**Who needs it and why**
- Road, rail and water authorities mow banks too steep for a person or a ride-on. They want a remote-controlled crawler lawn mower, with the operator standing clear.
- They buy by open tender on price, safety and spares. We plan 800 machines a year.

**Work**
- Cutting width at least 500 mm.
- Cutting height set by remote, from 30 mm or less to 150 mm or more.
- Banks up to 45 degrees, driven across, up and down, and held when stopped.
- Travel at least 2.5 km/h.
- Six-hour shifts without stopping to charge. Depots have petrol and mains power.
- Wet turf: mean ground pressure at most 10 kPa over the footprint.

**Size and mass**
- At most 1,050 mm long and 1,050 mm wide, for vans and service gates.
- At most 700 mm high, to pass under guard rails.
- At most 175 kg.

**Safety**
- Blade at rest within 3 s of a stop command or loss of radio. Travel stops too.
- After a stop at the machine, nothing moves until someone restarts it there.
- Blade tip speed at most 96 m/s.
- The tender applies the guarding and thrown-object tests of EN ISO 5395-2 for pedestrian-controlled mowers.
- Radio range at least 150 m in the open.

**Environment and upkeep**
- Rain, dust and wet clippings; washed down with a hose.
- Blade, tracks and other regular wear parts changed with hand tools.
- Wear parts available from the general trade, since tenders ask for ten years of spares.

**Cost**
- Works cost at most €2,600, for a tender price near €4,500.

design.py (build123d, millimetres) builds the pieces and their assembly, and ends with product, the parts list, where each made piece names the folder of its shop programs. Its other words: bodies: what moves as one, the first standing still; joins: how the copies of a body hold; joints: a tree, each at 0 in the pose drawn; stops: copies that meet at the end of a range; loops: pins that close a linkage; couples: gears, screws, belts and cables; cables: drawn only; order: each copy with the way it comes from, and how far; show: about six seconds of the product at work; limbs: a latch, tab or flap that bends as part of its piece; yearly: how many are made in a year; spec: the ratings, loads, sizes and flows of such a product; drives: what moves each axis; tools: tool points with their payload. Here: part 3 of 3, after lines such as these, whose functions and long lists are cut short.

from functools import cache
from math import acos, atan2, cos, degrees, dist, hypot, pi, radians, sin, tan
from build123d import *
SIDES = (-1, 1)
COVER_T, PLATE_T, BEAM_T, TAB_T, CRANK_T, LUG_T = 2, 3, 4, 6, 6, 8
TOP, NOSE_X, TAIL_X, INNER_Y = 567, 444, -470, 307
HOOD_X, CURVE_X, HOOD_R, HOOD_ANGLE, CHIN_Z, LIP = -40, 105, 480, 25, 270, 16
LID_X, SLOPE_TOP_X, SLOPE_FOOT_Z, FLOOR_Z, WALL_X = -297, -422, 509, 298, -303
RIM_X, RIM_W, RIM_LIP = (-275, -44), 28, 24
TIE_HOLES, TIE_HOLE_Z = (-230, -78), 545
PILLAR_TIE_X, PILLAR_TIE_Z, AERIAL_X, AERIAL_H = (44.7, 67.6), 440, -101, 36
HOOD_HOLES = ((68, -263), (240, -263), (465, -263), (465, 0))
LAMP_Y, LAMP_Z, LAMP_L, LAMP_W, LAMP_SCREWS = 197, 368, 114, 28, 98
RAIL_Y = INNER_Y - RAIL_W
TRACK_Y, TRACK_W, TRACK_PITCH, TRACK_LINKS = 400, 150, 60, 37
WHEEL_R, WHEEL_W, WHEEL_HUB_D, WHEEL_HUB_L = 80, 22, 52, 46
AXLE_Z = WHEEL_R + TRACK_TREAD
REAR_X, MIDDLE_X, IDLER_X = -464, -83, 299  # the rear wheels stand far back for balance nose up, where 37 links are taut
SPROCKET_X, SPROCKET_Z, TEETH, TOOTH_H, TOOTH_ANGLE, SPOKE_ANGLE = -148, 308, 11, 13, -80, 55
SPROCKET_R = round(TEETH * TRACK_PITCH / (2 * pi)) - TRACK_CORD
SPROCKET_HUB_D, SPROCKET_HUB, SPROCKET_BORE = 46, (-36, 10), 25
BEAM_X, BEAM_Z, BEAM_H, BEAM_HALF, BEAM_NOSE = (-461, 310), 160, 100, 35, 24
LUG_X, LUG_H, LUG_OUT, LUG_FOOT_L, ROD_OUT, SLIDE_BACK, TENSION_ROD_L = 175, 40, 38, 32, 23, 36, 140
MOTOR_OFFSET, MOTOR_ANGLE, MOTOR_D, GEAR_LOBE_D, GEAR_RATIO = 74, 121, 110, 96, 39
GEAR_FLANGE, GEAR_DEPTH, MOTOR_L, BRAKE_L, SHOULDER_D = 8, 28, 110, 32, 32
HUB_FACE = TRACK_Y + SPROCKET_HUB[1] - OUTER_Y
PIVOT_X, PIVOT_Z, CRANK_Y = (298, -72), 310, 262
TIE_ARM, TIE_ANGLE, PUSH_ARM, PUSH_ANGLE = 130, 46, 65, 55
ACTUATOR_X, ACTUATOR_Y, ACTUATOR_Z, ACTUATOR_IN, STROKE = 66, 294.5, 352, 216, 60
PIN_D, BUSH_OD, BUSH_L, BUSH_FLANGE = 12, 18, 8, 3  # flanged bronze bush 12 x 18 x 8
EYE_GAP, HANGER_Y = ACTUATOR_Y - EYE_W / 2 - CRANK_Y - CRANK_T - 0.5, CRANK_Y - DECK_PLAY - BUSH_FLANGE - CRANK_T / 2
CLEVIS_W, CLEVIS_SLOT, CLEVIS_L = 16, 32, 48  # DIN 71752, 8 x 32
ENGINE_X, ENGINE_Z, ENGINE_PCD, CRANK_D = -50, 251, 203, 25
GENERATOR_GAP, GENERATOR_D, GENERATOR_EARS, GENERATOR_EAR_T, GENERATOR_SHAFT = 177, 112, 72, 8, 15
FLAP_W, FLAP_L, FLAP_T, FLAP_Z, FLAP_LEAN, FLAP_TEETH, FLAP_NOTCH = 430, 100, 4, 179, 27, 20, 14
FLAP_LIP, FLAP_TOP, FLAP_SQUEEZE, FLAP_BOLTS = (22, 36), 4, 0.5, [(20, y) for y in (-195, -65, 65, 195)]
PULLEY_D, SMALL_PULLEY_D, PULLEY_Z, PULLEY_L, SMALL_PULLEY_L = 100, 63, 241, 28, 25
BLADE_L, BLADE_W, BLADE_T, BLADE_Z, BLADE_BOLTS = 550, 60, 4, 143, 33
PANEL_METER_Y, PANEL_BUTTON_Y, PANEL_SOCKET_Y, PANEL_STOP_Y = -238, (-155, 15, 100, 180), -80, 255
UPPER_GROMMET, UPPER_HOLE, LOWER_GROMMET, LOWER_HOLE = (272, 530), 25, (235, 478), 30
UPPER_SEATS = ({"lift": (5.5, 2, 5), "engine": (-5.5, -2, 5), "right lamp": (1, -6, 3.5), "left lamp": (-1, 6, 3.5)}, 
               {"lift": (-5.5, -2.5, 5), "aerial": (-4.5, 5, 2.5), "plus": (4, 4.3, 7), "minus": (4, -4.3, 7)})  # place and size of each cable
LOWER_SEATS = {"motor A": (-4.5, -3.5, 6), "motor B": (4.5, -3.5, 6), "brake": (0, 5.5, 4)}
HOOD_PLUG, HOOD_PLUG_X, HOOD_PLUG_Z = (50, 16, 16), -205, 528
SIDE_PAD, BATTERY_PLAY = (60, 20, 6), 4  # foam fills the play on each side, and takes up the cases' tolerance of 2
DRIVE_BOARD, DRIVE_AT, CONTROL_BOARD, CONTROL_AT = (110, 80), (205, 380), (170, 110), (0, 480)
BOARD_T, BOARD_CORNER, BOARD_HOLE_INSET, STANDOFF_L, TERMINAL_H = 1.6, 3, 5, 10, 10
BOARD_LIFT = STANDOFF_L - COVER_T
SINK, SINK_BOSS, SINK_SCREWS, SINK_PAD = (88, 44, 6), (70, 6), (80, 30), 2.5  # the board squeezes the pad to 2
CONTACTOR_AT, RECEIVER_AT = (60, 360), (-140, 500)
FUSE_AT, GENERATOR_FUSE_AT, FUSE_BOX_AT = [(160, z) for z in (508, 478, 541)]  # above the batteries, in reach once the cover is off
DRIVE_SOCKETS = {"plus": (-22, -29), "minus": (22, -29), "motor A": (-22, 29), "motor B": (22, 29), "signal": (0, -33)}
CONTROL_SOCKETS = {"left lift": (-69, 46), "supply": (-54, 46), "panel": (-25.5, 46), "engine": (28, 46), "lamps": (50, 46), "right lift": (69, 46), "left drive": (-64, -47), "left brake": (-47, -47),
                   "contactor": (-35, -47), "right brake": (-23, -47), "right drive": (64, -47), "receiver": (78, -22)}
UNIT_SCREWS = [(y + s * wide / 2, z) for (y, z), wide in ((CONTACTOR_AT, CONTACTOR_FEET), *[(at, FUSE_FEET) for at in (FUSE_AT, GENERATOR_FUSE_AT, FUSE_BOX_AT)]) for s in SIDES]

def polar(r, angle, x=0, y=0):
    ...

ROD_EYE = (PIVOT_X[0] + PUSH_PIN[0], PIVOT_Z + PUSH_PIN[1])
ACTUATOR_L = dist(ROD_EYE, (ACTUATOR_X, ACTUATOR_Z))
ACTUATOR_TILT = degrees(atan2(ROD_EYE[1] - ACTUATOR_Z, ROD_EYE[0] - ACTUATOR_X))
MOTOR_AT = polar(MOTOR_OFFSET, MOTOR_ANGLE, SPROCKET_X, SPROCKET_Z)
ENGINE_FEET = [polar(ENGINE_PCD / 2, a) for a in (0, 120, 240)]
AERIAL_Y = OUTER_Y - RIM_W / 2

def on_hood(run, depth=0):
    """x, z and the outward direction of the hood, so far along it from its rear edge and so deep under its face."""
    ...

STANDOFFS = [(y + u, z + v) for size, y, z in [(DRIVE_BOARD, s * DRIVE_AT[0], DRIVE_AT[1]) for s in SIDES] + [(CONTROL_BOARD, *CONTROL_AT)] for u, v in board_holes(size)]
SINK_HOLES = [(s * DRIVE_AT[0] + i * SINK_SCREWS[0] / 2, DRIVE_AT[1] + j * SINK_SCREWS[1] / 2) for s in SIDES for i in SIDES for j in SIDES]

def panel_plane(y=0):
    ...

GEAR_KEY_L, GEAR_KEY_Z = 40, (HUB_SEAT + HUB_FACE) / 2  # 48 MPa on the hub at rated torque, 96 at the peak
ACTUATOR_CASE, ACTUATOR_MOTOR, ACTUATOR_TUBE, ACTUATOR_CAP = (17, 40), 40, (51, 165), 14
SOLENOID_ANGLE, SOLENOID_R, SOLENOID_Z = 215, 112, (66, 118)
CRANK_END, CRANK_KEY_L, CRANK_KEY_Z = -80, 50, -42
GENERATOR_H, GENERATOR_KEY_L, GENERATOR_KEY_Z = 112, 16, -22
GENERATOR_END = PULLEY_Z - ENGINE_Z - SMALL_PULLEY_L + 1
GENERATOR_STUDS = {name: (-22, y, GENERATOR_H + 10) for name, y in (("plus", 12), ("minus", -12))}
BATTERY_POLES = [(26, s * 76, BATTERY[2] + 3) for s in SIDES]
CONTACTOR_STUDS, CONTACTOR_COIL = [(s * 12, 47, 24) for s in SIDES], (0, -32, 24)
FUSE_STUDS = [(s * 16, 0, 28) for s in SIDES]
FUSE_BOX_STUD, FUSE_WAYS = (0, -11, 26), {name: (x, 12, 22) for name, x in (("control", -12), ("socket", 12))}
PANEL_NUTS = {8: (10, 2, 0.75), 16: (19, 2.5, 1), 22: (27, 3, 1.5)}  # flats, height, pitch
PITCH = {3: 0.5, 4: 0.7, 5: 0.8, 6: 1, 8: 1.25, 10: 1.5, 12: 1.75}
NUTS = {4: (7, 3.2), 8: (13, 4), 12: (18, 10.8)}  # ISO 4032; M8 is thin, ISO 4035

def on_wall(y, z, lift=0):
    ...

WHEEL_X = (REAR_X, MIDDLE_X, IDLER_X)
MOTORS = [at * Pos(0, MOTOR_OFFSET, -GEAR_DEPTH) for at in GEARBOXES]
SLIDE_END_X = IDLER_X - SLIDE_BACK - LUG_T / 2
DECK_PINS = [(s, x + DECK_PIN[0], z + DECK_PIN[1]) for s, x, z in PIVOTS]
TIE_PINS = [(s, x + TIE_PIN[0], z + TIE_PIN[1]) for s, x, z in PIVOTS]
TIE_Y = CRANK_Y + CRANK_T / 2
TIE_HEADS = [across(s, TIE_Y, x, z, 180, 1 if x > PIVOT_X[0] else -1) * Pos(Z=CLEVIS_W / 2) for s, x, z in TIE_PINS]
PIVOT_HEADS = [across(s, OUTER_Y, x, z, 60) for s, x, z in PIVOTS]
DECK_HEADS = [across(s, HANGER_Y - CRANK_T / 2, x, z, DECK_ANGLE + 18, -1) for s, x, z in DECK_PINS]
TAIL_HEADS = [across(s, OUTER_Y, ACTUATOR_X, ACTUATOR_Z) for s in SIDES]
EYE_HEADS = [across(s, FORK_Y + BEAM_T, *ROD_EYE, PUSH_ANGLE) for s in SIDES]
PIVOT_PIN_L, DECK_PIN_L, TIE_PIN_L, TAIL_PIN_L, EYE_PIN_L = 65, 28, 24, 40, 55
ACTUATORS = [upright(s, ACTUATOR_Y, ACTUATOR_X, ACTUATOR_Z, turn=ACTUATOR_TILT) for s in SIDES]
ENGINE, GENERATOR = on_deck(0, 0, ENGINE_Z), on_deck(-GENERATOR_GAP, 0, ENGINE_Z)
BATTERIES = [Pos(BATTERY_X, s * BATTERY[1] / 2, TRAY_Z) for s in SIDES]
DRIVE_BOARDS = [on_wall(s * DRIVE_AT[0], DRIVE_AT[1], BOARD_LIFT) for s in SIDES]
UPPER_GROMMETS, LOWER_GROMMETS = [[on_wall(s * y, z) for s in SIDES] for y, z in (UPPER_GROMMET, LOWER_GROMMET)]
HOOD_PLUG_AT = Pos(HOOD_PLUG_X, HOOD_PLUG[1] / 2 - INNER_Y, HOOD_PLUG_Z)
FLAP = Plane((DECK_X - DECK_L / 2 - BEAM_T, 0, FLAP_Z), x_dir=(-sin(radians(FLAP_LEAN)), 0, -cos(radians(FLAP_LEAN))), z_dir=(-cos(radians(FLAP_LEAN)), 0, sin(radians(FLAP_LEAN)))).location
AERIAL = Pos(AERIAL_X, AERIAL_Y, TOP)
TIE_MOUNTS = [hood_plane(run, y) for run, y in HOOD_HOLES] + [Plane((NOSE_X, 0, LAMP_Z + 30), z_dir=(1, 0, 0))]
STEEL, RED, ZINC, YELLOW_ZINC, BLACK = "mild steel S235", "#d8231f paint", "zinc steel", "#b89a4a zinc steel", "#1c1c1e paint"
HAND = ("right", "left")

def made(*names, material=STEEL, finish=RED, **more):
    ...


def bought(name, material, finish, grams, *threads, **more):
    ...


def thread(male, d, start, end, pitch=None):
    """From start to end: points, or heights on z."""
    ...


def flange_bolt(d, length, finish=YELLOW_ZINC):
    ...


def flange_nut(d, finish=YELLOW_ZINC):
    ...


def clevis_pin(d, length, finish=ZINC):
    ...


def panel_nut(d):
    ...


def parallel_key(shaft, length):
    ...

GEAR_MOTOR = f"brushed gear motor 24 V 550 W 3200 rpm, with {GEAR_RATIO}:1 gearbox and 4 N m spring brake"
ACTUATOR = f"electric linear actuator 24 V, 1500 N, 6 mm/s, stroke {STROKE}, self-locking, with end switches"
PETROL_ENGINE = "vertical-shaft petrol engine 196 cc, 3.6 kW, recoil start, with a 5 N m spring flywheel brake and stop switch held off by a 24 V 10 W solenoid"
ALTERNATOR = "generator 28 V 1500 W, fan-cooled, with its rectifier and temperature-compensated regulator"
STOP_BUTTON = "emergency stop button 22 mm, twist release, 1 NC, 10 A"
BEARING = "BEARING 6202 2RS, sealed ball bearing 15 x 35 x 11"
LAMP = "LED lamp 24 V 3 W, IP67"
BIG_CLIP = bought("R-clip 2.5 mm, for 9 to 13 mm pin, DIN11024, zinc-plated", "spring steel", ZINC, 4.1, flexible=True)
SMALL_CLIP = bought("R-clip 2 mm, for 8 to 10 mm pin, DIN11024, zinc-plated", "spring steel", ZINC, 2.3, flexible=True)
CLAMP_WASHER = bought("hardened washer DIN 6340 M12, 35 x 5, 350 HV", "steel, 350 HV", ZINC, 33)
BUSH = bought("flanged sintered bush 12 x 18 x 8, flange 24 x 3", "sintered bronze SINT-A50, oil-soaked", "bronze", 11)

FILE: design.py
PIECES = {
    **made("Right side plate", "Left side plate", "Right beam", "Left beam", "Beam cheek", "Gusset", "Rib", "Rail", "Rear rail", "Front cross member", "Rear cross member", "Actuator bracket", "Lug foot", "Tension lug",
           "Battery stop", "Battery strap", "Cover tab", "Tension slide", "Slide end", "Front crank", "Rear crank", "Crank hub", "Fork stay", "Fork plate", "Deck top", "Deck skirt", "Engine pedestal", "Deck hanger",
           "Cross tube", "Pedestal end", "Flap lip", "Flap strip"),
    **made("Nut plate", finish=ZINC), **made("Stone flap", material="rubber NR", finish="black rubber"),
    **made("Battery tray", "Hood", "Rear cover", "Belt guard", material="steel DC01"),
    **made("Axle bush", "Bearing spacer", "Eye spacer", material="free-cutting steel 11SMnPb30", finish=ZINC),
    **made("Tie rod", material="free-cutting steel 11SMnPb30", finish="blackened steel"),
    **made("Engine pulley", "Generator pulley", "Blade adapter", material="steel C45", finish="blackened steel"),
    **made("Wheel", material="cast iron", finish=BLACK), **made("Sprocket", material="ductile iron", finish=BLACK), **made("Blade", material="steel C45", finish=BLACK),
    **made("Heat block", material="aluminium 6063-T6", finish="aluminium"), **made("Battery pad", material="foam", finish="black foam"),
    **made("Drive board", "Control board", material="FR4", finish="green"),

    "Track": bought(f"rubber track {TRACK_W} x {TRACK_PITCH} x {TRACK_LINKS}, steel cords", "rubber", "#38383c rubber", 11000),
    "Gearbox case": bought(GEAR_MOTOR, "aluminium", "aluminium", 1200),
    "Gearbox output": bought(GEAR_MOTOR, "steel", "bright steel", 1300, thread(True, 12, HUB_FACE - 1, HUB_FACE + 23)),
    "Motor can": bought(GEAR_MOTOR, "steel", BLACK, 2400),
    "Motor armature": bought(GEAR_MOTOR, "steel", "copper", 2100),
    "Motor brake": bought(GEAR_MOTOR, "steel", BLACK, 700),
    "Actuator housing": bought(ACTUATOR, "zinc", "#3a3a3c paint", 280),
    "Actuator motor": bought(ACTUATOR, "steel", "#b9bcc0 paint", 280),
    "Actuator tube": bought(ACTUATOR, "aluminium", "aluminium", 150),
    "Actuator cap": bought(ACTUATOR, "PA6", "#55575a plastic", 20),
    "Actuator rod": bought(ACTUATOR, "aluminium", "chrome", 170),
    "Engine block": bought(PETROL_ENGINE, "aluminium", "#4a4846 paint", 6700, *[thread(False, 8, (*at, 0), (*at, 22)) for at in ENGINE_FEET]),
    "Crankshaft": bought(PETROL_ENGINE, "steel", "bright steel", 4200, thread(False, 10, CRANK_END, CRANK_END + 38)),
    "Engine shroud": bought(PETROL_ENGINE, "PP", "#d8231f plastic", 700),
    "Fuel tank": bought(PETROL_ENGINE, "HDPE", "black plastic", 400),
    "Recoil starter": bought(PETROL_ENGINE, "steel", "#77797c paint", 650),
    "Starter handle": bought(PETROL_ENGINE, "PP", "black plastic", 40),
    "Fuel cap": bought(PETROL_ENGINE, "HDPE", "black plastic", 40),
    "Dipstick": bought(PETROL_ENGINE, "PA6", "black plastic", 50),
    "Silencer": bought(PETROL_ENGINE, "steel", BLACK, 1100),
    "Air cleaner": bought(PETROL_ENGINE, "PP", "black plastic", 520),
    "Generator stator": bought(ALTERNATOR, "aluminium", "aluminium", 2700),
    "Generator rotor": bought(ALTERNATOR, "steel", "bright steel", 2100, thread(False, 6, GENERATOR_END, GENERATOR_END + 18)),
    "V-belt": bought("cogged V-belt XPZ 612, 9.7 x 8", "rubber", "black rubber", 39, flexible=True),
    "Battery": bought("sealed lead battery 12 V 20 Ah, AGM starter type", "ABS", "black plastic", 6000),
    "Side pad": bought(f"self-adhesive foam tape {SIDE_PAD[1]} x {SIDE_PAD[2]}, {SIDE_PAD[0]} long", "foam", "black foam", 1),
    "Contactor": bought("DC contactor 24 V coil 8 W, 150 A continuous", "steel", ZINC, 400),
    "Fuse": bought("bolt-down fuse 125 A 32 V in its holder", "PA6", "black plastic", 70),
    "Generator fuse": bought("bolt-down fuse 70 A 32 V in its holder", "PA6", "black plastic", 70),

    "Fuse box": bought("blade fuse block, 2 ways on one stud, 32 V, with fuses of 10 A and 5 A", "PA6", "black plastic", 60),
    "Hood plug": bought("sealed plug and socket, 4 poles, keyed, IP67, on a self-adhesive mount", "PA6", "black plastic", 20),
    "Receiver": bought("radio receiver 2.4 GHz, 6 channels, serial output with fail-safe, 5 V; a set with its hand transmitter", "ABS", "black plastic", 15),
    "Aerial": bought("quarter-wave whip aerial 2.4 GHz, bulkhead", "TPE", "black plastic", 8, thread(True, 8, 0, -7, PANEL_NUTS[8][2])),
    "Voltmeter": bought("snap-in panel voltmeter 8 to 60 V, IP65 front", "ABS", "black plastic", 20),
    "Push button": bought("latching push button 16 mm, 24 V 10 A, IP65", "stainless steel", "stainless steel", 18, thread(True, 16, 0, -15, PANEL_NUTS[16][2])),
    "Start button": bought("momentary push button 16 mm, 24 V 10 A, IP65", "stainless steel", "stainless steel", 18, thread(True, 16, 0, -15, PANEL_NUTS[16][2])),
    "Socket cap": bought("push-on dust cap for GX16", "EPDM rubber", "black rubber", 2),
    "Tie mount": bought("cable tie with an arrow head for a 5 mm hole, 2 mm panel", "PA6", "black plastic", 0.1, flexible=True),
    "Pillar tie": bought("cable tie 3.6 x 150", "PA6", "black plastic", 1, flexible=True),
    "Charging socket": bought("charging socket GX16, 2 pins, 5 A", "zinc", "nickel", 14, thread(True, 16, 0, -12, PANEL_NUTS[16][2])),
    "Stop button body": bought(STOP_BUTTON, "zinc", "chrome", 35, thread(True, 22, 0, -13, PANEL_NUTS[22][2])),
    "Stop button head": bought(STOP_BUTTON, "PA6", "red plastic", 8),
    "Lamp": bought(LAMP, "aluminium", "aluminium", 40),
    "Lamp lens": bought(LAMP, "PC", "clear", 14),
    "Thermal pad": bought(f"thermal pad {SINK_BOSS[0]} x {SINK[1]} x {SINK_PAD}, self-adhesive, insulating, 3 W/mK", "silicone", "grey rubber", 22),
    **{name: bought(f"blind rubber grommet for a {hole} mm hole, 2 mm panel, punched and slit for {len(seats)} cables", "EPDM rubber", "black rubber", 4)
       for name, hole, seats in (("Right grommet", UPPER_HOLE, UPPER_SEATS[0]), ("Left grommet", UPPER_HOLE, UPPER_SEATS[1]), ("Lower grommet", LOWER_HOLE, LOWER_SEATS))},

    "Bearing inner ring": bought(BEARING, "bearing steel 100Cr6", "bright steel", 14), "Bearing outer ring": bought(BEARING, "bearing steel 100Cr6", "bright steel", 31),
    "Crank bush": BUSH, "Hanger bush": BUSH,
    "Clevis": bought("clevis DIN 71752 G8 x 32, M8, zinc-plated", "free-cutting steel", YELLOW_ZINC, 54, thread(False, 8, (CLEVIS_SLOT, 0, 0), (CLEVIS_L, 0, 0))),
    "Tension rod": {"bought": f"ROD M12x{TENSION_ROD_L}", "finish": YELLOW_ZINC},
    "Sprocket key": parallel_key(SPROCKET_BORE, GEAR_KEY_L), "Crankshaft key": parallel_key(CRANK_D, CRANK_KEY_L), "Generator key": parallel_key(GENERATOR_SHAFT, GENERATOR_KEY_L),
    "Pivot pin": clevis_pin(PIN_D, PIVOT_PIN_L), "Deck pin": clevis_pin(PIN_D, DECK_PIN_L), "Tie pin": clevis_pin(8, TIE_PIN_L, YELLOW_ZINC),
    "Actuator pin": clevis_pin(8, TAIL_PIN_L), "Eye pin": clevis_pin(8, EYE_PIN_L),
    "Pivot clip": BIG_CLIP, "Deck clip": BIG_CLIP, "Tie clip": SMALL_CLIP, "Actuator clip": SMALL_CLIP, "Eye clip": SMALL_CLIP,
    "Cover bolt": flange_bolt(6, 10), "Axle bolt": flange_bolt(10, 90), "Gearbox bolt": flange_bolt(8, 25), "Guard bolt": flange_bolt(6, 12), "Flap bolt": flange_bolt(6, 12), "Strap bolt": flange_bolt(6, 16),
    "Pulley bolt": flange_bolt(6, 20), "Engine bolt": flange_bolt(8, 20), "Generator bolt": flange_bolt(8, 20), "Blade bolt": flange_bolt(8, 16), "Centre bolt": flange_bolt(10, 50),
    "Unit bolt": flange_bolt(5, 16), "Unit nut": flange_nut(5), "Guard nut": flange_nut(6), "Strap nut": flange_nut(6), "Gearbox nut": flange_nut(8), "Axle nut": flange_nut(10),
    "Tension nut": {"bought": "ISO4032 M12"}, "Tension lock nut": {"bought": "ISO4032 M12"}, "Sprocket nut": {"bought": "ISO7040 M12"}, "Lamp nut": {"bought": "ISO10511 M4"},
    "Tie nut": {"bought": "ISO4035 M8", "finish": YELLOW_ZINC}, "Aerial nut": panel_nut(8), "Panel nut": panel_nut(16), "Stop button nut": panel_nut(22),
    **dict.fromkeys(("Pivot washer", "Deck washer"), {"bought": "ISO7089 M12"}), **dict.fromkeys(("Tie washer", "Actuator washer", "Eye washer"), {"bought": "ISO7089 M8"}),
    "Sprocket washer": CLAMP_WASHER, "Centre washer": CLAMP_WASHER,
    "Pulley washer": bought("heavy washer DIN 7349 M8, 21 x 4, zinc steel", "mild steel", ZINC, 9),
    "Standoff": {"bought": f"STANDOFF M3x{STANDOFF_L}"}, "Board screw": {"bought": "ISO7045 M3x8"}, "Heat block screw": {"bought": "ISO7045 M3x8"},  # with thread locker
    "Lamp screw": {"bought": "ISO7045 M4x16"},
}


# Bodies, joints and order of assembly

def copies(piece, number, group=0):
    """The names of a piece's copies, taken in groups of so many."""
    return [f"{piece}-{group * number + k + 1}" for k in range(number)]


def each(n, *pieces):
    return [f"{piece}-{n}" for piece in pieces]


def hinge(name, on, moves, at, axis=(0, 1, 0), **more):
    return {"name": name, "type": "hinge", "on": on, "moves": moves, "at": list(at), "axis": list(axis), **more}


def put(names, way=None, travel=60):
    return {"put": [names] if isinstance(names, str) else names, **({"from": [round(v, 4) for v in way], "travel": travel} if way else {})}


def bring(names, *moves):
    """In by several straight moves, listed from its place outward."""
    return {**put(names), "path": [[round(v, 4) for v in move] for move in moves]}


def group(name, way, travel, *steps):
    return [{"group": name, "steps": list(steps)}, put("@" + name, way, travel)]


def crank_turn(stroke):
    """The cranks' angle when the actuators have run out by stroke."""
    dx, dz = ACTUATOR_X - PIVOT_X[0], ACTUATOR_Z - PIVOT_Z
    opening = acos((dx ** 2 + dz ** 2 + PUSH_ARM ** 2 - (ACTUATOR_L + stroke) ** 2) / (2 * hypot(dx, dz) * PUSH_ARM))
    return round(PUSH_ANGLE - degrees(atan2(dz, dx) - opening), 1)


ABOVE, BELOW, FRONT, BACK = (0, 0, 1), (0, 0, -1), (1, 0, 0), (-1, 0, 0)
LIFTED_OUT = (0, 0, 320)
LIFT_RANGE = [round(ACTUATOR_IN - ACTUATOR_L, 1) + 0.1, round(ACTUATOR_IN + STROKE - ACTUATOR_L, 1) - 0.1]
CRANK_RANGE = [crank_turn(stroke) for stroke in LIFT_RANGE]
TENSION_TRAVEL = SLIDE_END_X - LUG_T / 2 - LUG_X - LUG_FOOT_L / 2
SLACK_TURN = round(360 * (SLIDE_END_X - LUG_X - LUG_T - NUTS[12][1]) / PITCH[12])
ENGINE_PARTS = each(1, "Engine block", "Engine shroud", "Fuel tank", "Recoil starter", "Starter handle", "Fuel cap", "Dipstick", "Silencer", "Air cleaner")
SIDE_PLATES, BEAMS = each(1, "Right side plate", "Left side plate"), each(1, "Right beam", "Left beam")
GROMMETS = each(1, "Right grommet", "Left grommet") + copies("Lower grommet", 2)
HOOD_TAB_NAMES, LID_TAB_NAMES = copies("Cover tab", 8), copies("Cover tab", 18)[8:]

bodies = {
    "chassis": SIDE_PLATES,
    "deck": each(1, "Deck top", "Engine pedestal", "Belt guard", "Generator stator", "Nut plate", "V-belt", "Flap lip", "Stone flap", "Flap strip") + ENGINE_PARTS + copies("Engine bolt", 3)
    + [name for piece in ("Deck skirt", "Pedestal end", "Generator bolt") for name in copies(piece, 2)]
    + [name for piece in ("Deck hanger", "Hanger bush", "Guard bolt", "Guard nut", "Flap bolt") for name in copies(piece, 4)],
    "front cranks": ["Cross tube-1"],
    "blade": each(1, "Crankshaft", "Crankshaft key", "Engine pulley", "Blade adapter", "Blade", "Centre washer", "Centre bolt") + copies("Blade bolt", 2),
    "generator": each(1, "Generator rotor", "Generator key", "Generator pulley", "Pulley washer", "Pulley bolt"),
}
joins = [["Battery tray-1", name, "weld"] for name in ["Rear cross member-1", *copies("Battery stop", 2)]]
joins += [["Battery tray-1", name, "press"] for name in copies("Standoff", len(STANDOFFS))]  # self-clinching: the sheet flows into a groove under the head
joins += [["Hood-1", name, "weld"] for name in HOOD_TAB_NAMES] + [["Rear cover-1", name, "weld"] for name in LID_TAB_NAMES]
joins += [["Deck top-1", name, "weld"] for name in ["Engine pedestal-1", *copies("Deck skirt", 2), *copies("Deck hanger", 4)]] + [[*copies("Deck skirt", 2), "weld"]]
joins += [["Engine pedestal-1", name, "weld"] for name in copies("Pedestal end", 2)] + [["Deck skirt-2", "Flap lip-1", "weld"]]
joins += [["Hood-1", name, "snap"] for name in copies("Tie mount", len(TIE_MOUNTS))] + [["Socket cap-1", "Charging socket-1", "press"]]
joins += [["Receiver-1", "Battery tray-1", "glue"], ["Hood plug-1", "Right side plate-1", "glue"]]  # by double-sided foam tape
joins += [["Battery pad-1", "Battery strap-1", "glue"], ["Voltmeter-1", "Rear cover-1", "snap"]]
joins += [[pad, seat, "glue"] for k, seat in enumerate([*copies("Battery stop", 2), "Battery strap-1"]) for pad in copies("Side pad", 2, k)]
joins += [[*each(n, *pair), "glue"] for n in (1, 2) for pair in (("Thermal pad", "Heat block"), ("Lamp lens", "Lamp"))]
joints, stops, loops, couples, drives = [hinge("front cranks", "chassis", "front cranks", (PIVOT_X[0], 0, PIVOT_Z), range=CRANK_RANGE)], [], [], [], []

for k, (s, hand) in enumerate(zip(SIDES, HAND)):
    n, front, rear, idler = k + 1, 2 * k + 1, 2 * k + 2, 3 * k + 3
    joins += [[SIDE_PLATES[k], name, "weld"] for name in [BEAMS[k], *each(n, "Rail", "Rear rail", "Gusset"), f"Gusset-{2 * n + 5}", "Rear cross member-1", "Battery tray-1", *copies("Rib", 2, k)]]
    joins += [[BEAMS[k], name, "weld"] for name in [f"Beam cheek-{n}", f"Lug foot-{front}", f"Gusset-{n}", f"Gusset-{2 * n + 5}", *copies("Rib", 2, k)]]
    joins += [[seat, name, "weld"] for seat in (BEAMS[k], f"Beam cheek-{n}") for name in [*copies("Gusset", 2, n), f"Gusset-{2 * n + 6}"]]
    joins += [[f"Beam cheek-{n}", f"Lug foot-{rear}", "weld"], [f"Rail-{n}", "Front cross member-1", "weld"], [*each(n, "Rail", "Actuator bracket"), "weld"],
              [*each(n, "Front crank", "Fork stay"), "weld"], [*each(n, "Fork stay", "Fork plate"), "weld"], [f"Front crank-{n}", "Cross tube-1", "weld"], [f"Pillar tie-{n}", SIDE_PLATES[k], "tie"],
              [f"Rear rail-{n}", "Rear cross member-1", "weld"], [f"Front crank-{n}", f"Crank hub-{front}", "weld"], [f"Rear crank-{n}", f"Crank hub-{rear}", "weld"]]
    for m in (front, rear):
        joins += [[*each(m, "Lug foot", "Tension lug"), "weld"], [*each(m, "Tension slide", "Slide end"), "weld"], [*each(m, "Slide end", "Tension rod"), "weld"]]
        joins += [[*each(m, "Deck hanger", "Hanger bush"), "press"]] + [[f"Crank hub-{m}", bush, "press"] for bush in copies("Crank bush", 2, m - 1)]

    bodies[f"{hand} sprocket"] = each(n, "Gearbox output", "Sprocket key", "Sprocket", "Sprocket washer", "Sprocket nut")
    bodies[f"{hand} armature"] = each(n, "Motor armature")
    joints += [hinge(f"{hand} track", "chassis", f"{hand} sprocket", (SPROCKET_X, s * TRACK_Y, SPROCKET_Z)),
               hinge(f"{hand} motor", "chassis", f"{hand} armature", (MOTOR_AT[0], s * RAIL_Y, MOTOR_AT[1]))]
    couples += [{"follows": f"{hand} motor", "drive": f"{hand} track", "ratio": GEAR_RATIO, "between": each(n, "Motor armature", "Gearbox output"), "unit": True}]
    drives += [{"joint": f"{hand} track", "by": each(n, "Motor can", "Motor armature"), "rated": 57.5, "peak": 115, "speed": 492, "brake": True}]

    # Tensioner: the front nuts are run forward on their rods, then the idler slides back. For a stretched track the lock nuts
    # are run back too, and the slot gives 19 mm more ahead; here they stay where a new track is taut
    bodies[f"{hand} tensioner"] = (each(idler, "Axle bolt", "Axle nut", "Bearing spacer") + copies("Axle bush", 2, idler - 1) + copies("Bearing inner ring", 2, idler - 1)
                                   + [name for piece in ("Tension slide", "Slide end", "Tension rod", "Tension lock nut") for name in copies(piece, 2, k)])
    nuts = {f"{hand} {place} tension nut": (m, face) for place, m, face in (("outer", front, 1), ("inner", rear, -1))}
    joints += [{"name": f"{hand} tension", "type": "slide", "on": "chassis", "moves": f"{hand} tensioner", "at": [IDLER_X, s * TRACK_Y, AXLE_Z], "axis": [1, 0, 0],
                "range": [-TENSION_TRAVEL, 0], "after": dict.fromkeys(nuts, SLACK_TURN), "holds_by": each(front, "Tension nut", "Tension lug")}]
    stops += [{"joint": f"{hand} tension", "at": at, "between": each(front, *pair)} for at, pair in ((0, ("Tension lock nut", "Tension lug")), (-TENSION_TRAVEL, ("Slide end", "Lug foot")))]
    for name, (m, face) in nuts.items():
        bodies[name] = each(m, "Tension nut")
        joints += [{"name": name, "type": "screw", "on": f"{hand} tensioner", "moves": name, "at": [LUG_X, s * (TRACK_Y + face * (BEAM_HALF + ROD_OUT)), AXLE_Z], "axis": [1, 0, 0],
                    "pitch": PITCH[12], "range": [0, SLACK_TURN]}]
        stops += [{"joint": name, "at": at, "between": each(m, "Tension nut", end)} for at, end in ((0, "Tension lug"), (SLACK_TURN, "Slide end"))]

    for m, (place, x) in enumerate(zip(("rear wheel", "middle wheel", "idler"), WHEEL_X), 3 * k + 1):
        name, rings = f"{hand} {place}", copies("Bearing outer ring", 2, m - 1)
        bodies[name] = each(m, "Wheel") + rings
        joins += [[f"Wheel-{m}", outer, "press"] for outer in rings]
        joints += [hinge(name, f"{hand} tensioner" if m == idler else "chassis", name, (x, s * TRACK_Y, AXLE_Z))]
        if x != MIDDLE_X:
            couples += [{"follows": name, "drive": f"{hand} track", "between": [f"Wheel-{m}", f"Sprocket-{n}"], "belt": f"Track-{n}"}]

    # Lift
    crank_names = ("front cranks", f"{hand} rear crank")
    bodies[crank_names[0]] += each(n, "Front crank", "Fork stay", "Fork plate", "Eye spacer", "Eye pin", "Eye clip") + copies("Eye washer", 3, k)
    bodies[crank_names[1]] = each(n, "Rear crank")
    for name, m in zip(crank_names, (front, rear)):
        bodies[name] += each(m, "Crank hub", "Deck pin", "Deck washer", "Deck clip") + copies("Crank bush", 2, m - 1)
    bodies[f"{hand} tie rod"] = each(n, "Tie rod") + copies("Tie washer", 4, k) + [name for piece in ("Clevis", "Tie nut", "Tie pin", "Tie clip") for name in copies(piece, 2, k)]
    bodies[f"{hand} actuator"] = each(n, "Actuator housing", "Actuator motor", "Actuator tube", "Actuator cap")
    bodies[f"{hand} push rod"] = each(n, "Actuator rod")
    tie_at, deck_at = [[(x, s * y, z) for _, x, z in pins[:2]] for pins, y in ((TIE_PINS, TIE_Y), (DECK_PINS, HANGER_Y))]
    tail_at = (ACTUATOR_X, s * ACTUATOR_Y, ACTUATOR_Z)
    joints += [hinge(crank_names[1], "chassis", crank_names[1], (PIVOT_X[1], s * TIE_Y, PIVOT_Z), range=CRANK_RANGE)]
    joints += [hinge(f"{hand} tie rod", crank_names[0], f"{hand} tie rod", tie_at[0]), hinge(f"{hand} actuator", "chassis", f"{hand} actuator", tail_at),
               {"name": f"{hand} lift", "type": "slide", "on": f"{hand} actuator", "moves": f"{hand} push rod", "at": list(tail_at),
                "axis": [cos(radians(ACTUATOR_TILT)), 0, sin(radians(ACTUATOR_TILT))], "range": LIFT_RANGE}]
    stops += [{"joint": name, "at": at, "between": each(n, "Actuator rod", end)} for name, ends in ((f"{hand} lift", LIFT_RANGE), *[(name, CRANK_RANGE) for name in crank_names[k:]])
              for at, end in zip(ends, ("Actuator housing", "Actuator cap"))]
    drives += [{"joint": f"{hand} lift", "by": each(n, "Actuator housing", "Actuator rod"), "rated": 1500, "peak": 1500, "speed": 6, "brake": True}]  # no brake, but a self-locking screw
    pins = [(f"{hand} push rod", crank_names[0], (ROD_EYE[0], s * ACTUATOR_Y, ROD_EYE[1])), (f"{hand} tie rod", crank_names[1], tie_at[1]), ("deck", crank_names[1], deck_at[1])]
    if s < 0:
        joints += [hinge("deck", crank_names[0], "deck", deck_at[0])]
    loops += [{"between": [a, b], "at": list(at), "axis": [0, 1, 0]} for a, b, at in pins]

joints += [hinge("blade", "deck", "blade", (ENGINE_X, 0, BLADE_Z), BELOW), hinge("generator", "deck", "generator", (ENGINE_X - GENERATOR_GAP, 0, PULLEY_Z), BELOW)]
couples += [{"follows": "generator", "drive": "blade", "between": each(1, "Generator pulley", "Engine pulley"), "belt": "V-belt-1"}]
drives += [{"joint": "blade", "by": each(1, "Engine block", "Crankshaft"), "rated": 11, "peak": 12, "speed": 18000, "brake": True}]  # 0.043 kg m2 stop in 2 s against the brake and 2 N m of drag


def weld_side(k, out, inside):
    n = k + 1
    return [put(SIDE_PLATES[k], out), put(each(n, "Rail", "Rear rail"), inside), put(f"Actuator bracket-{n}", inside, 20), put(BEAMS[k], out), put(f"Beam cheek-{n}", BELOW),
            put([*copies("Gusset", 2, n), f"Gusset-{2 * n + 6}"], BELOW), put([f"Gusset-{n}", f"Gusset-{2 * n + 5}", *copies("Rib", 2, k)], out, 50),
            *[put(f"{piece}-{2 * k + m}", way, 20) for m, way in ((1, out), (2, inside)) for piece in ("Lug foot", "Tension lug")]]


def fit_running_gear(k, out, inside):
    n, steps = k + 1, []
    for m in range(3 * k + 1, 3 * k + 4):
        first, second = [each(2 * m - i, "Bearing inner ring", "Bearing outer ring") for i in (1, 0)]
        steps += group(f"wheel {m}", BELOW, 140, put(f"Wheel-{m}"), put(first, inside), put(f"Bearing spacer-{m}", out), put(second, out),
                       put(f"Axle bush-{2 * m - 1}", inside), put(f"Axle bush-{2 * m}", out))
        if m == 3 * k + 3:
            for i in (2 * k + 1, 2 * k + 2):
                steps += group(f"slide {i}", FRONT, 60, put(f"Tension slide-{i}"), put(f"Slide end-{i}", BACK), put(f"Tension rod-{i}", BACK), put(f"Tension nut-{i}", BACK, 70))
                steps += [put(f"Tension lock nut-{i}", BACK, 50)]
        steps += [put(f"Axle bolt-{m}", out, 100), put(f"Axle nut-{m}", inside, 30)]
    return steps + [put(each(n, "Gearbox case", "Gearbox output", "Motor can", "Motor armature", "Motor brake"), out, 200), put(copies("Gearbox bolt", 4, k), out, 30),
                    bring(copies("Gearbox nut", 4, k), Vector(inside) * 190, LIFTED_OUT), put(f"Sprocket key-{n}", (cos(radians(TOOTH_ANGLE)), 0, sin(radians(TOOTH_ANGLE))), 15),
                    *[put(name, out) for name in each(n, "Sprocket", "Sprocket washer", "Sprocket nut")]]


def pin_up(head, pin, washers, clip, length):
    """A headed pin, its washers from the far side, and its clip."""
    plane = Plane(head)
    return [put(pin, plane.z_dir, length + 5), *[put(washer, -plane.z_dir, 12) for washer in washers], put(clip, -plane.x_dir, 25)]


def weld_rocker(k, out, inside):
    return [put(name, out) for name in [*each(k + 1, "Front crank", "Fork stay", "Fork plate"), f"Crank hub-{2 * k + 1}"]]


def press_bushes(m, out, inside):
    return [put(f"Crank bush-{2 * m - 1}", out), put(f"Crank bush-{2 * m}", inside)]


def fit_cranks(k, out, inside):
    n = k + 1
    steps = group(f"rear crank {n}", inside, 40, put(f"Rear crank-{n}"), put(f"Crank hub-{2 * n}", out), *press_bushes(2 * n, out, inside))
    for m in (2 * k + 1, 2 * k + 2):
        steps += pin_up(PIVOT_HEADS[m - 1], f"Pivot pin-{m}", copies("Pivot washer", 2, m - 1), f"Pivot clip-{m}", PIVOT_PIN_L)
    steps += [bring(each(n, "Actuator housing", "Actuator motor", "Actuator tube", "Actuator cap", "Actuator rod"), (0, 0, 70), Vector(inside) * 70, LIFTED_OUT), put(f"Eye spacer-{n}", ABOVE, 200),
              *pin_up(TAIL_HEADS[k], f"Actuator pin-{n}", copies("Actuator washer", 2, k), f"Actuator clip-{n}", TAIL_PIN_L),
              *pin_up(EYE_HEADS[k], f"Eye pin-{n}", copies("Eye washer", 3, k), f"Eye clip-{n}", EYE_PIN_L)]
    steps += group(f"tie rod {n}", ABOVE, 40, put(f"Tie rod-{n}"), *[put(name, way) for m, way in ((2 * k + 1, FRONT), (2 * k + 2, BACK)) for name in each(m, "Tie nut", "Clevis")])
    for m in (2 * k + 1, 2 * k + 2):
        steps += pin_up(TIE_HEADS[m - 1], f"Tie pin-{m}", copies("Tie washer", 2, m - 1), f"Tie clip-{m}", TIE_PIN_L)
    return steps


def hang_deck(k, out, inside):
    past_motor = [(-15, 0, 0), LIFTED_OUT]
    return [step for m in (2 * k + 1, 2 * k + 2) for step in (
        bring(f"Deck pin-{m}", Vector(inside) * 32, *past_motor), bring(f"Deck washer-{m}", Vector(out) * 11.2, (0, 0, 32), Vector(inside) * 50, *past_motor),
        put(f"Deck clip-{m}", -Plane(DECK_HEADS[m - 1]).x_dir, 25))]


def both_sides(steps):
    return [step for k, s in enumerate(SIDES) for step in steps(k, (0, s, 0), (0, -s, 0))]


OFF_PANEL = panel_plane().z_dir
# Each weldment is welded and coated before anything is fitted to it; the steps list its pieces where it is needed
order = [
    put("Battery tray-1"), put(copies("Standoff", len(STANDOFFS)), FRONT, 20), put(copies("Battery stop", 2), ABOVE), put("Rear cross member-1", BELOW),
    *both_sides(weld_side), put("Front cross member-1", ABOVE),
    put(GROMMETS, BACK, 20), put(copies("Heat block", 2), FRONT), put(copies("Heat block screw", len(SINK_HOLES)), BACK), put(copies("Thermal pad", 2), BACK),
    put(copies("Drive board", 2) + each(1, "Control board", "Contactor", "Fuse", "Fuse box", "Generator fuse", "Receiver"), BACK), put(copies("Board screw", len(STANDOFFS)), BACK),
    put(copies("Unit bolt", len(UNIT_SCREWS)), FRONT), put(copies("Unit nut", len(UNIT_SCREWS)), BACK), put("Aerial-1", ABOVE), put("Aerial nut-1", BELOW), put("Hood plug-1", (0, 1, 0)),
    *both_sides(fit_running_gear),
    *group("rocker", ABOVE, 300, put("Cross tube-1"), *both_sides(weld_rocker), *both_sides(lambda k, out, inside: press_bushes(2 * k + 1, out, inside))), *both_sides(fit_cranks),
    *group("deck", BELOW, 420, put("Deck top-1"), put("Deck skirt-1", BELOW), put("Deck skirt-2", BELOW), put("Engine pedestal-1", ABOVE), put(copies("Deck hanger", 4), ABOVE),
           put("Pedestal end-1", BACK), put("Pedestal end-2", FRONT), put("Flap lip-1", BACK),
           *[put(copies("Hanger bush", 2, k), (0, s, 0), 20) for k, s in enumerate(SIDES)],
           *[put(names, Plane(FLAP).z_dir) for names in ("Stone flap-1", "Flap strip-1", copies("Flap bolt", len(FLAP_BOLTS)))],
           put(each(1, "Generator stator", "Generator rotor"), ABOVE, 40), put("Nut plate-1", BELOW), put(copies("Generator bolt", 2), ABOVE),
           put(ENGINE_PARTS + ["Crankshaft-1"], ABOVE, 100), put(copies("Engine bolt", 3), BELOW),
           put(each(1, "Crankshaft key", "Generator key"), FRONT, 15), put(each(1, "Engine pulley", "Generator pulley"), BELOW, 80), put("Pulley washer-1", BELOW), put("Pulley bolt-1", BELOW),
           {"put": ["V-belt-1"], "in_place": "wound"},  # endless: slipped over the pulleys with the generator slid forward
           put("Belt guard-1", BELOW), put(copies("Guard bolt", 4), ABOVE, 20), put(copies("Guard nut", 4), BELOW),
           put("Blade adapter-1", BELOW), put("Blade-1", BELOW), put(copies("Blade bolt", 2), BELOW), put("Centre washer-1", BELOW), put("Centre bolt-1", BELOW, 70)),
    *both_sides(hang_deck), {"put": copies("Pillar tie", 2), "in_place": "tied"},
    {"put": copies("Track", 2), "in_place": "wound"},  # endless: worked over the wheels with the idler slid back
    put(copies("Side pad", 4), ABOVE), *[put(name, ABOVE, 280) for name in copies("Battery", 2)],
    *group("strap", ABOVE, 200, put("Battery strap-1"), put(["Battery pad-1", *copies("Side pad", 2, 2)], BELOW, 180)), put(copies("Strap bolt", 2), ABOVE), put(copies("Strap nut", 2), BELOW, 20),
    *group("rear cover", ABOVE, 280, put("Rear cover-1"), put(LID_TAB_NAMES[:4], (0, -1, 0)), put(LID_TAB_NAMES[4:8], (0, 1, 0)), put(LID_TAB_NAMES[8:], FRONT),
           put(each(1, "Voltmeter", "Charging socket", "Stop button body", "Stop button head", "Start button") + copies("Push button", len(PANEL_BUTTON_Y) - 1), OFF_PANEL),
           put(copies("Panel nut", len(PANEL_BUTTON_Y) + 1) + ["Stop button nut-1"], -OFF_PANEL), put("Socket cap-1", OFF_PANEL)),
    *group("hood", ABOVE, 300, put("Hood-1"), put(HOOD_TAB_NAMES[:4], (0, -1, 0)), put(HOOD_TAB_NAMES[4:], (0, 1, 0)), put(copies("Lamp", 2) + copies("Lamp lens", 2), FRONT),
           put(copies("Lamp screw", 4), FRONT), put(copies("Lamp nut", 4), BACK), *[put(f"Tie mount-{n}", -at.z_dir, 20) for n, at in enumerate(TIE_MOUNTS, 1)]),
    *[put(copies("Cover bolt", 4, k) + copies("Cover bolt", 4, k + 2), (0, s, 0), 20) for k, s in enumerate(SIDES)], put(copies("Cover bolt", 2, 8), BELOW, 20),
]


# Wiring

def cable(d, colour, *corners):
    """A cable through corners (x, y, z), or (x, y, z, body) off the chassis, with each corner rounded."""
    at, on = [Vector(*c[:3]) for c in corners], [c[3] if len(c) > 3 else "chassis" for c in corners]
    legs = [b - a for a, b in zip(at, at[1:])]
    through = [(on[0], at[0], legs[0])]
    for k, (a, b) in enumerate(zip(legs, legs[1:]), 1):
        cut = min(4 * d * tan(radians(a.get_angle(b) / 2)) + 2, a.length * (0.9 if k == 1 else 0.48), b.length * (0.9 if k == len(legs) - 1 else 0.48))
        through += [(on[k], at[k] - a.normalized() * cut, a), (on[k], at[k] + b.normalized() * cut, b)]
    through += [(on[-1], at[-1], legs[-1])]
    return {"d": d, "finish": f"{colour} rubber", "through": [[body, [round(v, 2) for v in point], [round(v, 4) for v in way.normalized()]] for body, point, way in through]}


def spot(place, *at):
    return tuple((place * Pos(*at)).position)


def off_wall(y, z, lift):
    return spot(on_wall(y, z, lift))


def from_board(place, at, lift, terminal=0):
    """Out of a socket, or from the top of a screw terminal, to so far off the wall."""
    return [spot(place, *at, BOARD_T + terminal), spot(place, *at, lift - BOARD_LIFT)]


def from_control(socket, lift=40, pin=0):
    u, v = CONTROL_SOCKETS[socket]
    return from_board(on_wall(*CONTROL_AT, BOARD_LIFT), (u + pin, v), lift)


def to_drive(k, socket, lift=50):
    return from_board(DRIVE_BOARDS[k], DRIVE_SOCKETS[socket], lift, TERMINAL_H * (socket != "signal"))[::-1]


def to_panel(y, depth, pin=0):
    return [spot(panel_plane(y).location, pin, 0, -z) for z in (depth + 22, depth)]


def through_wall(grommet, seat, lift=40, beyond=30):
    return [spot(grommet, *seat[:2], z) for z in (lift, -beyond)]


def from_fuse_box(way, lift):
    return [spot(on_wall(*FUSE_BOX_AT), *way[:2], z) for z in (way[2], lift)]


def under_hood(y, *runs, depth=6):
    return [(on_hood(run, depth)[0], y, on_hood(run, depth)[1]) for run in runs]


def to_cover(k, y, depth):
    """Lead k of the panel's plug, by the bundle's spare loop over the batteries, to a unit on the rear cover."""
    u, v = polar(3.2 * (k > 0), 60 * k)
    loop = [(45 + u, 100 + u, 526 + v), (75 + u, 100 + u, 526 + v), (75 + u, -285 + u, 526 + v), (87 + u, -285 + u, 494 + v), (87 + u, y - 20, 494 + v)]
    return [*from_control("panel", 45 + u, 4 * (k - 3)), *[off_wall(y, z, lift) for lift, y, z in loop], spot(panel_plane(y).location, 0, 0, -depth - 12), to_panel(y, depth)[1]]


def to_deck(s, step):
    """Down the wall of the bay, and up in a free arch to a tie on the engine. The arch's ends lie 120 to 175 apart, depending on the height of the deck."""
    x, y = WALL_X + 12 + step, s * (130 + step)
    return [(x + 8, s * 235, 524 + step), (x, y, 524 + step), (x, y, 300 - step), (x, s * (72 - step), 300 - step), (x, s * (72 - step), 345),
            (x + 20, s * (60 - step), 470, "deck"), (ENGINE_X - 160, s * (30 - step), 470, "deck")]


PLUS_POLE, MINUS_POLE = spot(BATTERIES[1] * Pos(Z=1), *BATTERY_POLES[1]), spot(BATTERIES[0] * Pos(Z=1), *BATTERY_POLES[0])
(FUSE_IN, FUSE_OUT), (CHARGE_IN, CHARGE_OUT) = [[spot(on_wall(*fuse), *at) for at in FUSE_STUDS] for fuse in (FUSE_AT, GENERATOR_FUSE_AT)]
MAIN_IN, MAIN_OUT = [spot(on_wall(*CONTACTOR_AT), *at) for at in CONTACTOR_STUDS]
FROM_MINUS = [MINUS_POLE, off_wall(MINUS_POLE[1], MINUS_POLE[2] + 10, 55)]
SOLENOID = [(*spot(ENGINE, *polar(SOLENOID_R + r, SOLENOID_ANGLE), sum(SOLENOID_Z) / 2), "deck") for r in (50, 18)]
HARNESS_Y, HARNESS_Z = INNER_Y - 10, TIE_HOLE_Z

# Rails: 24 V from two 12 V 20 Ah batteries in series, through the 125 A fuse. Drive rail, 24 V, 58 A rated and 112 A peak: the 150 A contactor and both drive boards, all on 16 mm2.
#   The generator gives 28 V 54 A by two 10 mm2 leads and its 70 A fuse; it regulates itself, in the open air of the bay.
#   From the fuse box: control rail, 24 V 6 A, by a 10 A fuse and push button 1; the charging socket by 5 A. 5 V 0.2 A: the control board's converter.
# Track motors, 29 A rated: one full bridge each, limited at 56 A and 100 C, on its drive board, by two 6 mm2 leads. A six-core lead brings each bridge its pulses
#   and its gate supply, and tells the control board when it limits.
# Brakes, 0.5 A each; lift actuators, 1.5 A each, reversing together; lamps; contactor coil: relays on the control board, each load by its own two-core cable.
# Engine: a four-core lead, for the flywheel brake's solenoid, 0.4 A, and for earthing the ignition. If it breaks or is unplugged, the brake closes and its switch stops the engine.
# The stop button feeds a relay that holds itself once the start button is pressed. All gate drivers, and the coils and contacts for contactor, brakes, lift and engine hang on it:
#   pressed, all drives lose power and all brakes close; released, nothing moves until the start button is pressed again.
# Receiver: 5 V and its serial line by a three-core lead; its transmitter is supplied loose. Without radio the drives lose power, all brakes close and the engine stops.
# The tilt sensor is on the control board. There are no encoders.
# All seven units of the panel (voltmeter, power, socket, lamps, start, slow, stop) share one plug, on a loop that lets the cover be lifted off and laid aside.
# Lugs, the leads' plugs and hidden cable ties are not drawn
cables = [
    cable(8, "red", spot(BATTERIES[0] * Pos(Z=1), *BATTERY_POLES[1]), spot(BATTERIES[1] * Pos(Z=1), *BATTERY_POLES[0])),
    cable(8, "red", PLUS_POLE, off_wall(FUSE_IN[1], FUSE_IN[2] - 15, 65), FUSE_IN),
    cable(8, "red", FUSE_OUT, off_wall(100, FUSE_OUT[2] - 10, 40), off_wall(100, 450, 40), MAIN_IN),
    cable(8, "red", MAIN_OUT, off_wall(-120, MAIN_OUT[2], 50), *to_drive(0, "plus", 60)),
    cable(8, "red", MAIN_OUT, off_wall(90, MAIN_OUT[2], 60), off_wall(170, 385, 60), *to_drive(1, "plus", 60)),
    cable(8, "black", *FROM_MINUS, *to_drive(0, "minus", 55)),
    cable(8, "black", *FROM_MINUS, off_wall(-130, 311, 58), off_wall(130, 311, 58), *to_drive(1, "minus", 58)),
    cable(8, "red", FUSE_OUT, spot(on_wall(*FUSE_BOX_AT), *FUSE_BOX_STUD)),
    cable(8, "red", FUSE_OUT, CHARGE_OUT),
    *[cable(3, "red", *from_fuse_box(FUSE_WAYS[way], 36), *from_control("supply", 36, pin)[::-1]) for way, pin in (("control", -4), ("socket", 4))],
    cable(3, "black", *from_control("supply", 34), off_wall(40, 480, 50), *FROM_MINUS[::-1]),
    *[cable(3, "black", *to_cover(k, y, depth)) for k, (y, depth) in enumerate([(PANEL_METER_Y, 20), (PANEL_SOCKET_Y, 18), *[(y, 33) for y in PANEL_BUTTON_Y], (PANEL_STOP_Y, 43)])],
    cable(4, "black", *from_control("contactor", 50), off_wall(5, 340, 50), off_wall(25, 309, 24), off_wall(CONTACTOR_AT[0], 309, 24), spot(on_wall(*CONTACTOR_AT), *CONTACTOR_COIL)),
    cable(5, "grey", *from_control("receiver", 36), off_wall(RECEIVER_AT[0] + 14, RECEIVER_AT[1], 36), off_wall(RECEIVER_AT[0] + 14, RECEIVER_AT[1], 15)),
    cable(2.5, "black", *[off_wall(RECEIVER_AT[0] - 14, RECEIVER_AT[1], lift) for lift in (15, 32)], off_wall(RECEIVER_AT[0], 556, 32), off_wall(230, 556, 32),
          *through_wall(UPPER_GROMMETS[1], UPPER_SEATS[1]["aerial"], 32, 20), (RIM_X[0] + 40, AERIAL_Y - 8, 536), (AERIAL_X, AERIAL_Y, 536), spot(AERIAL, 0, 0, -11)),
    cable(5, "black", *from_control("engine", 46), *through_wall(UPPER_GROMMETS[0], UPPER_SEATS[0]["engine"], 46), *to_deck(-1, 0), (ENGINE_X - 162, -70, 390, "deck"), *SOLENOID),
    *[cable(7, colour, *start, *through_wall(UPPER_GROMMETS[1], UPPER_SEATS[1][pole], 56, 36), *to_deck(1, step), (*spot(GENERATOR, *GENERATOR_STUDS[pole]), "deck"))
      for pole, colour, step, start in (("plus", "black", 0, [CHARGE_IN, off_wall(215, 500, 56)]), ("minus", "black", 8, [*to_drive(1, "minus", 56)[::-1], off_wall(262, 450, 60)]))],
]

for k, (s, hand) in enumerate(zip(SIDES, HAND)):
    gland = [spot(MOTORS[k], 0, MOTOR_D / 2 + r, 35 - MOTOR_L) for r in (60, 5)]
    lamp_y = HOOD_HOLES[0][1] + 2 * s
    plug = [spot(HOOD_PLUG_AT, x, 0, 3.5 * s) for x in (-HOOD_PLUG[0] / 2 - 22, -HOOD_PLUG[0] / 2, HOOD_PLUG[0] / 2, HOOD_PLUG[0] / 2 + 16)]
    cables += [
        *[cable(6, "black", *to_drive(k, socket, 45)[::-1], *through_wall(LOWER_GROMMETS[k], LOWER_SEATS[socket], 45, 14), *[(x, y - LOWER_SEATS[socket][0], z) for x, y, z in gland])
          for socket in ("motor A", "motor B")],
        cable(4, "black", *from_control(f"{hand} brake", 58), *through_wall(LOWER_GROMMETS[k], LOWER_SEATS["brake"], 58), *[spot(MOTORS[k], 0, r, -MOTOR_L - BRAKE_L / 2) for r in (80, 38)]),
        cable(5, "grey", *from_control(f"{hand} drive", 42), *to_drive(k, "signal", 42)),
        cable(5, "black", *from_control(f"{hand} lift"), *through_wall(UPPER_GROMMETS[k], UPPER_SEATS[k]["lift"], 40, 16), (RIM_X[0] + 20, s * HARNESS_Y, HARNESS_Z - 5), (RIM_X[0] + 70, s * HARNESS_Y, HARNESS_Z),
              (70, s * HARNESS_Y, HARNESS_Z), (46, s * ACTUATOR_Y, ACTUATOR_Z + ACTUATOR_MOTOR), (*spot(ACTUATORS[k], ACTUATOR_CASE[0], ACTUATOR_MOTOR, 0), f"{hand} actuator")),
        cable(3.5, "black", *from_control("lamps", 48 + 4 * k, 2.5 * s), *through_wall(UPPER_GROMMETS[0], UPPER_SEATS[0][f"{hand} lamp"], 48 + 4 * k, 16), *plug[:2]),
        cable(3.5, "black", *plug[2:], (RIM_X[0] + 145, 7 - HARNESS_Y, HARNESS_Z + 2 * s), (HOOD_X + 10, 7 - HARNESS_Y, HARNESS_Z + 2 * s), *under_hood(lamp_y, 68, 170, 240, 320, 465),
              *([(NOSE_X - 22, -235, LAMP_Z + 25)] if s < 0 else [*under_hood(0, 465), (NOSE_X - 8, 0, LAMP_Z + 30)]), (NOSE_X - 22, s * LAMP_Y, LAMP_Z), (NOSE_X, s * LAMP_Y, LAMP_Z)),
    ]


def travel(*turns):
    """The sprockets' turns, right and left, and those of the middle wheels, which roll on the tracks."""
    return {name: round(turn * ratio) for hand, turn in zip(HAND, turns) for name, ratio in ((f"{hand} track", 1), (f"{hand} middle wheel", SPROCKET_R / WHEEL_R))}


product = {
    "name": "Remote-controlled crawler mower",
    "yearly": 800,
    "pieces": PIECES, "bodies": bodies, "joins": joins, "joints": joints, "stops": stops, "loops": loops, "couples": couples, "drives": drives, "cables": cables, "order": order,
    "limbs": [{"name": "flap", "of": "Stone flap-1", "box": [[FLAP_LIP[1] + 2, -FLAP_W, -1], [FLAP_L + 1, FLAP_W, FLAP_T + 1]], "at": list(spot(FLAP, FLAP_LIP[1] + 2, 0, FLAP_T / 2)), "axis": [0, 1, 0], "range": [0, 55]}],  # it trails on the ground at low cuts
    "tools": [{"on": "Blade-1", "at": [ENGINE_X, 0, BLADE_Z], "payload_kg": 0}],
    "show": [{"light": True, "seconds": 0.5},
             {"move": {"right lift": -40, "left lift": -40, "flap": 35, "blade": 720}, "seconds": 1.5},
             {"move": {**travel(360, 360), "blade": 2160}, "seconds": 2, "steady": True},
             {"move": {**travel(540, 180), "blade": 2880}, "seconds": 1, "steady": True},
             {"move": {"right lift": 0, "left lift": 0, "flap": 0, "blade": 3600}, "seconds": 1.5}],
    # It works on 45 degrees across, up and down the slope. By the estimated balance it tips at 52 nose up and at 55 nose down, with the deck raised:
    # the tilt sensor ends a forward climb beyond 45.
    "spec": {"size": [1027, 2 * TRACK_Y + TRACK_W, TOP + AERIAL_H], "grams": 164000, "volts": 24,
             "loads": [{"joint": drive["joint"], "newton_metres": drive["peak"]} for drive in drives if "lift" not in drive["joint"]]},
}
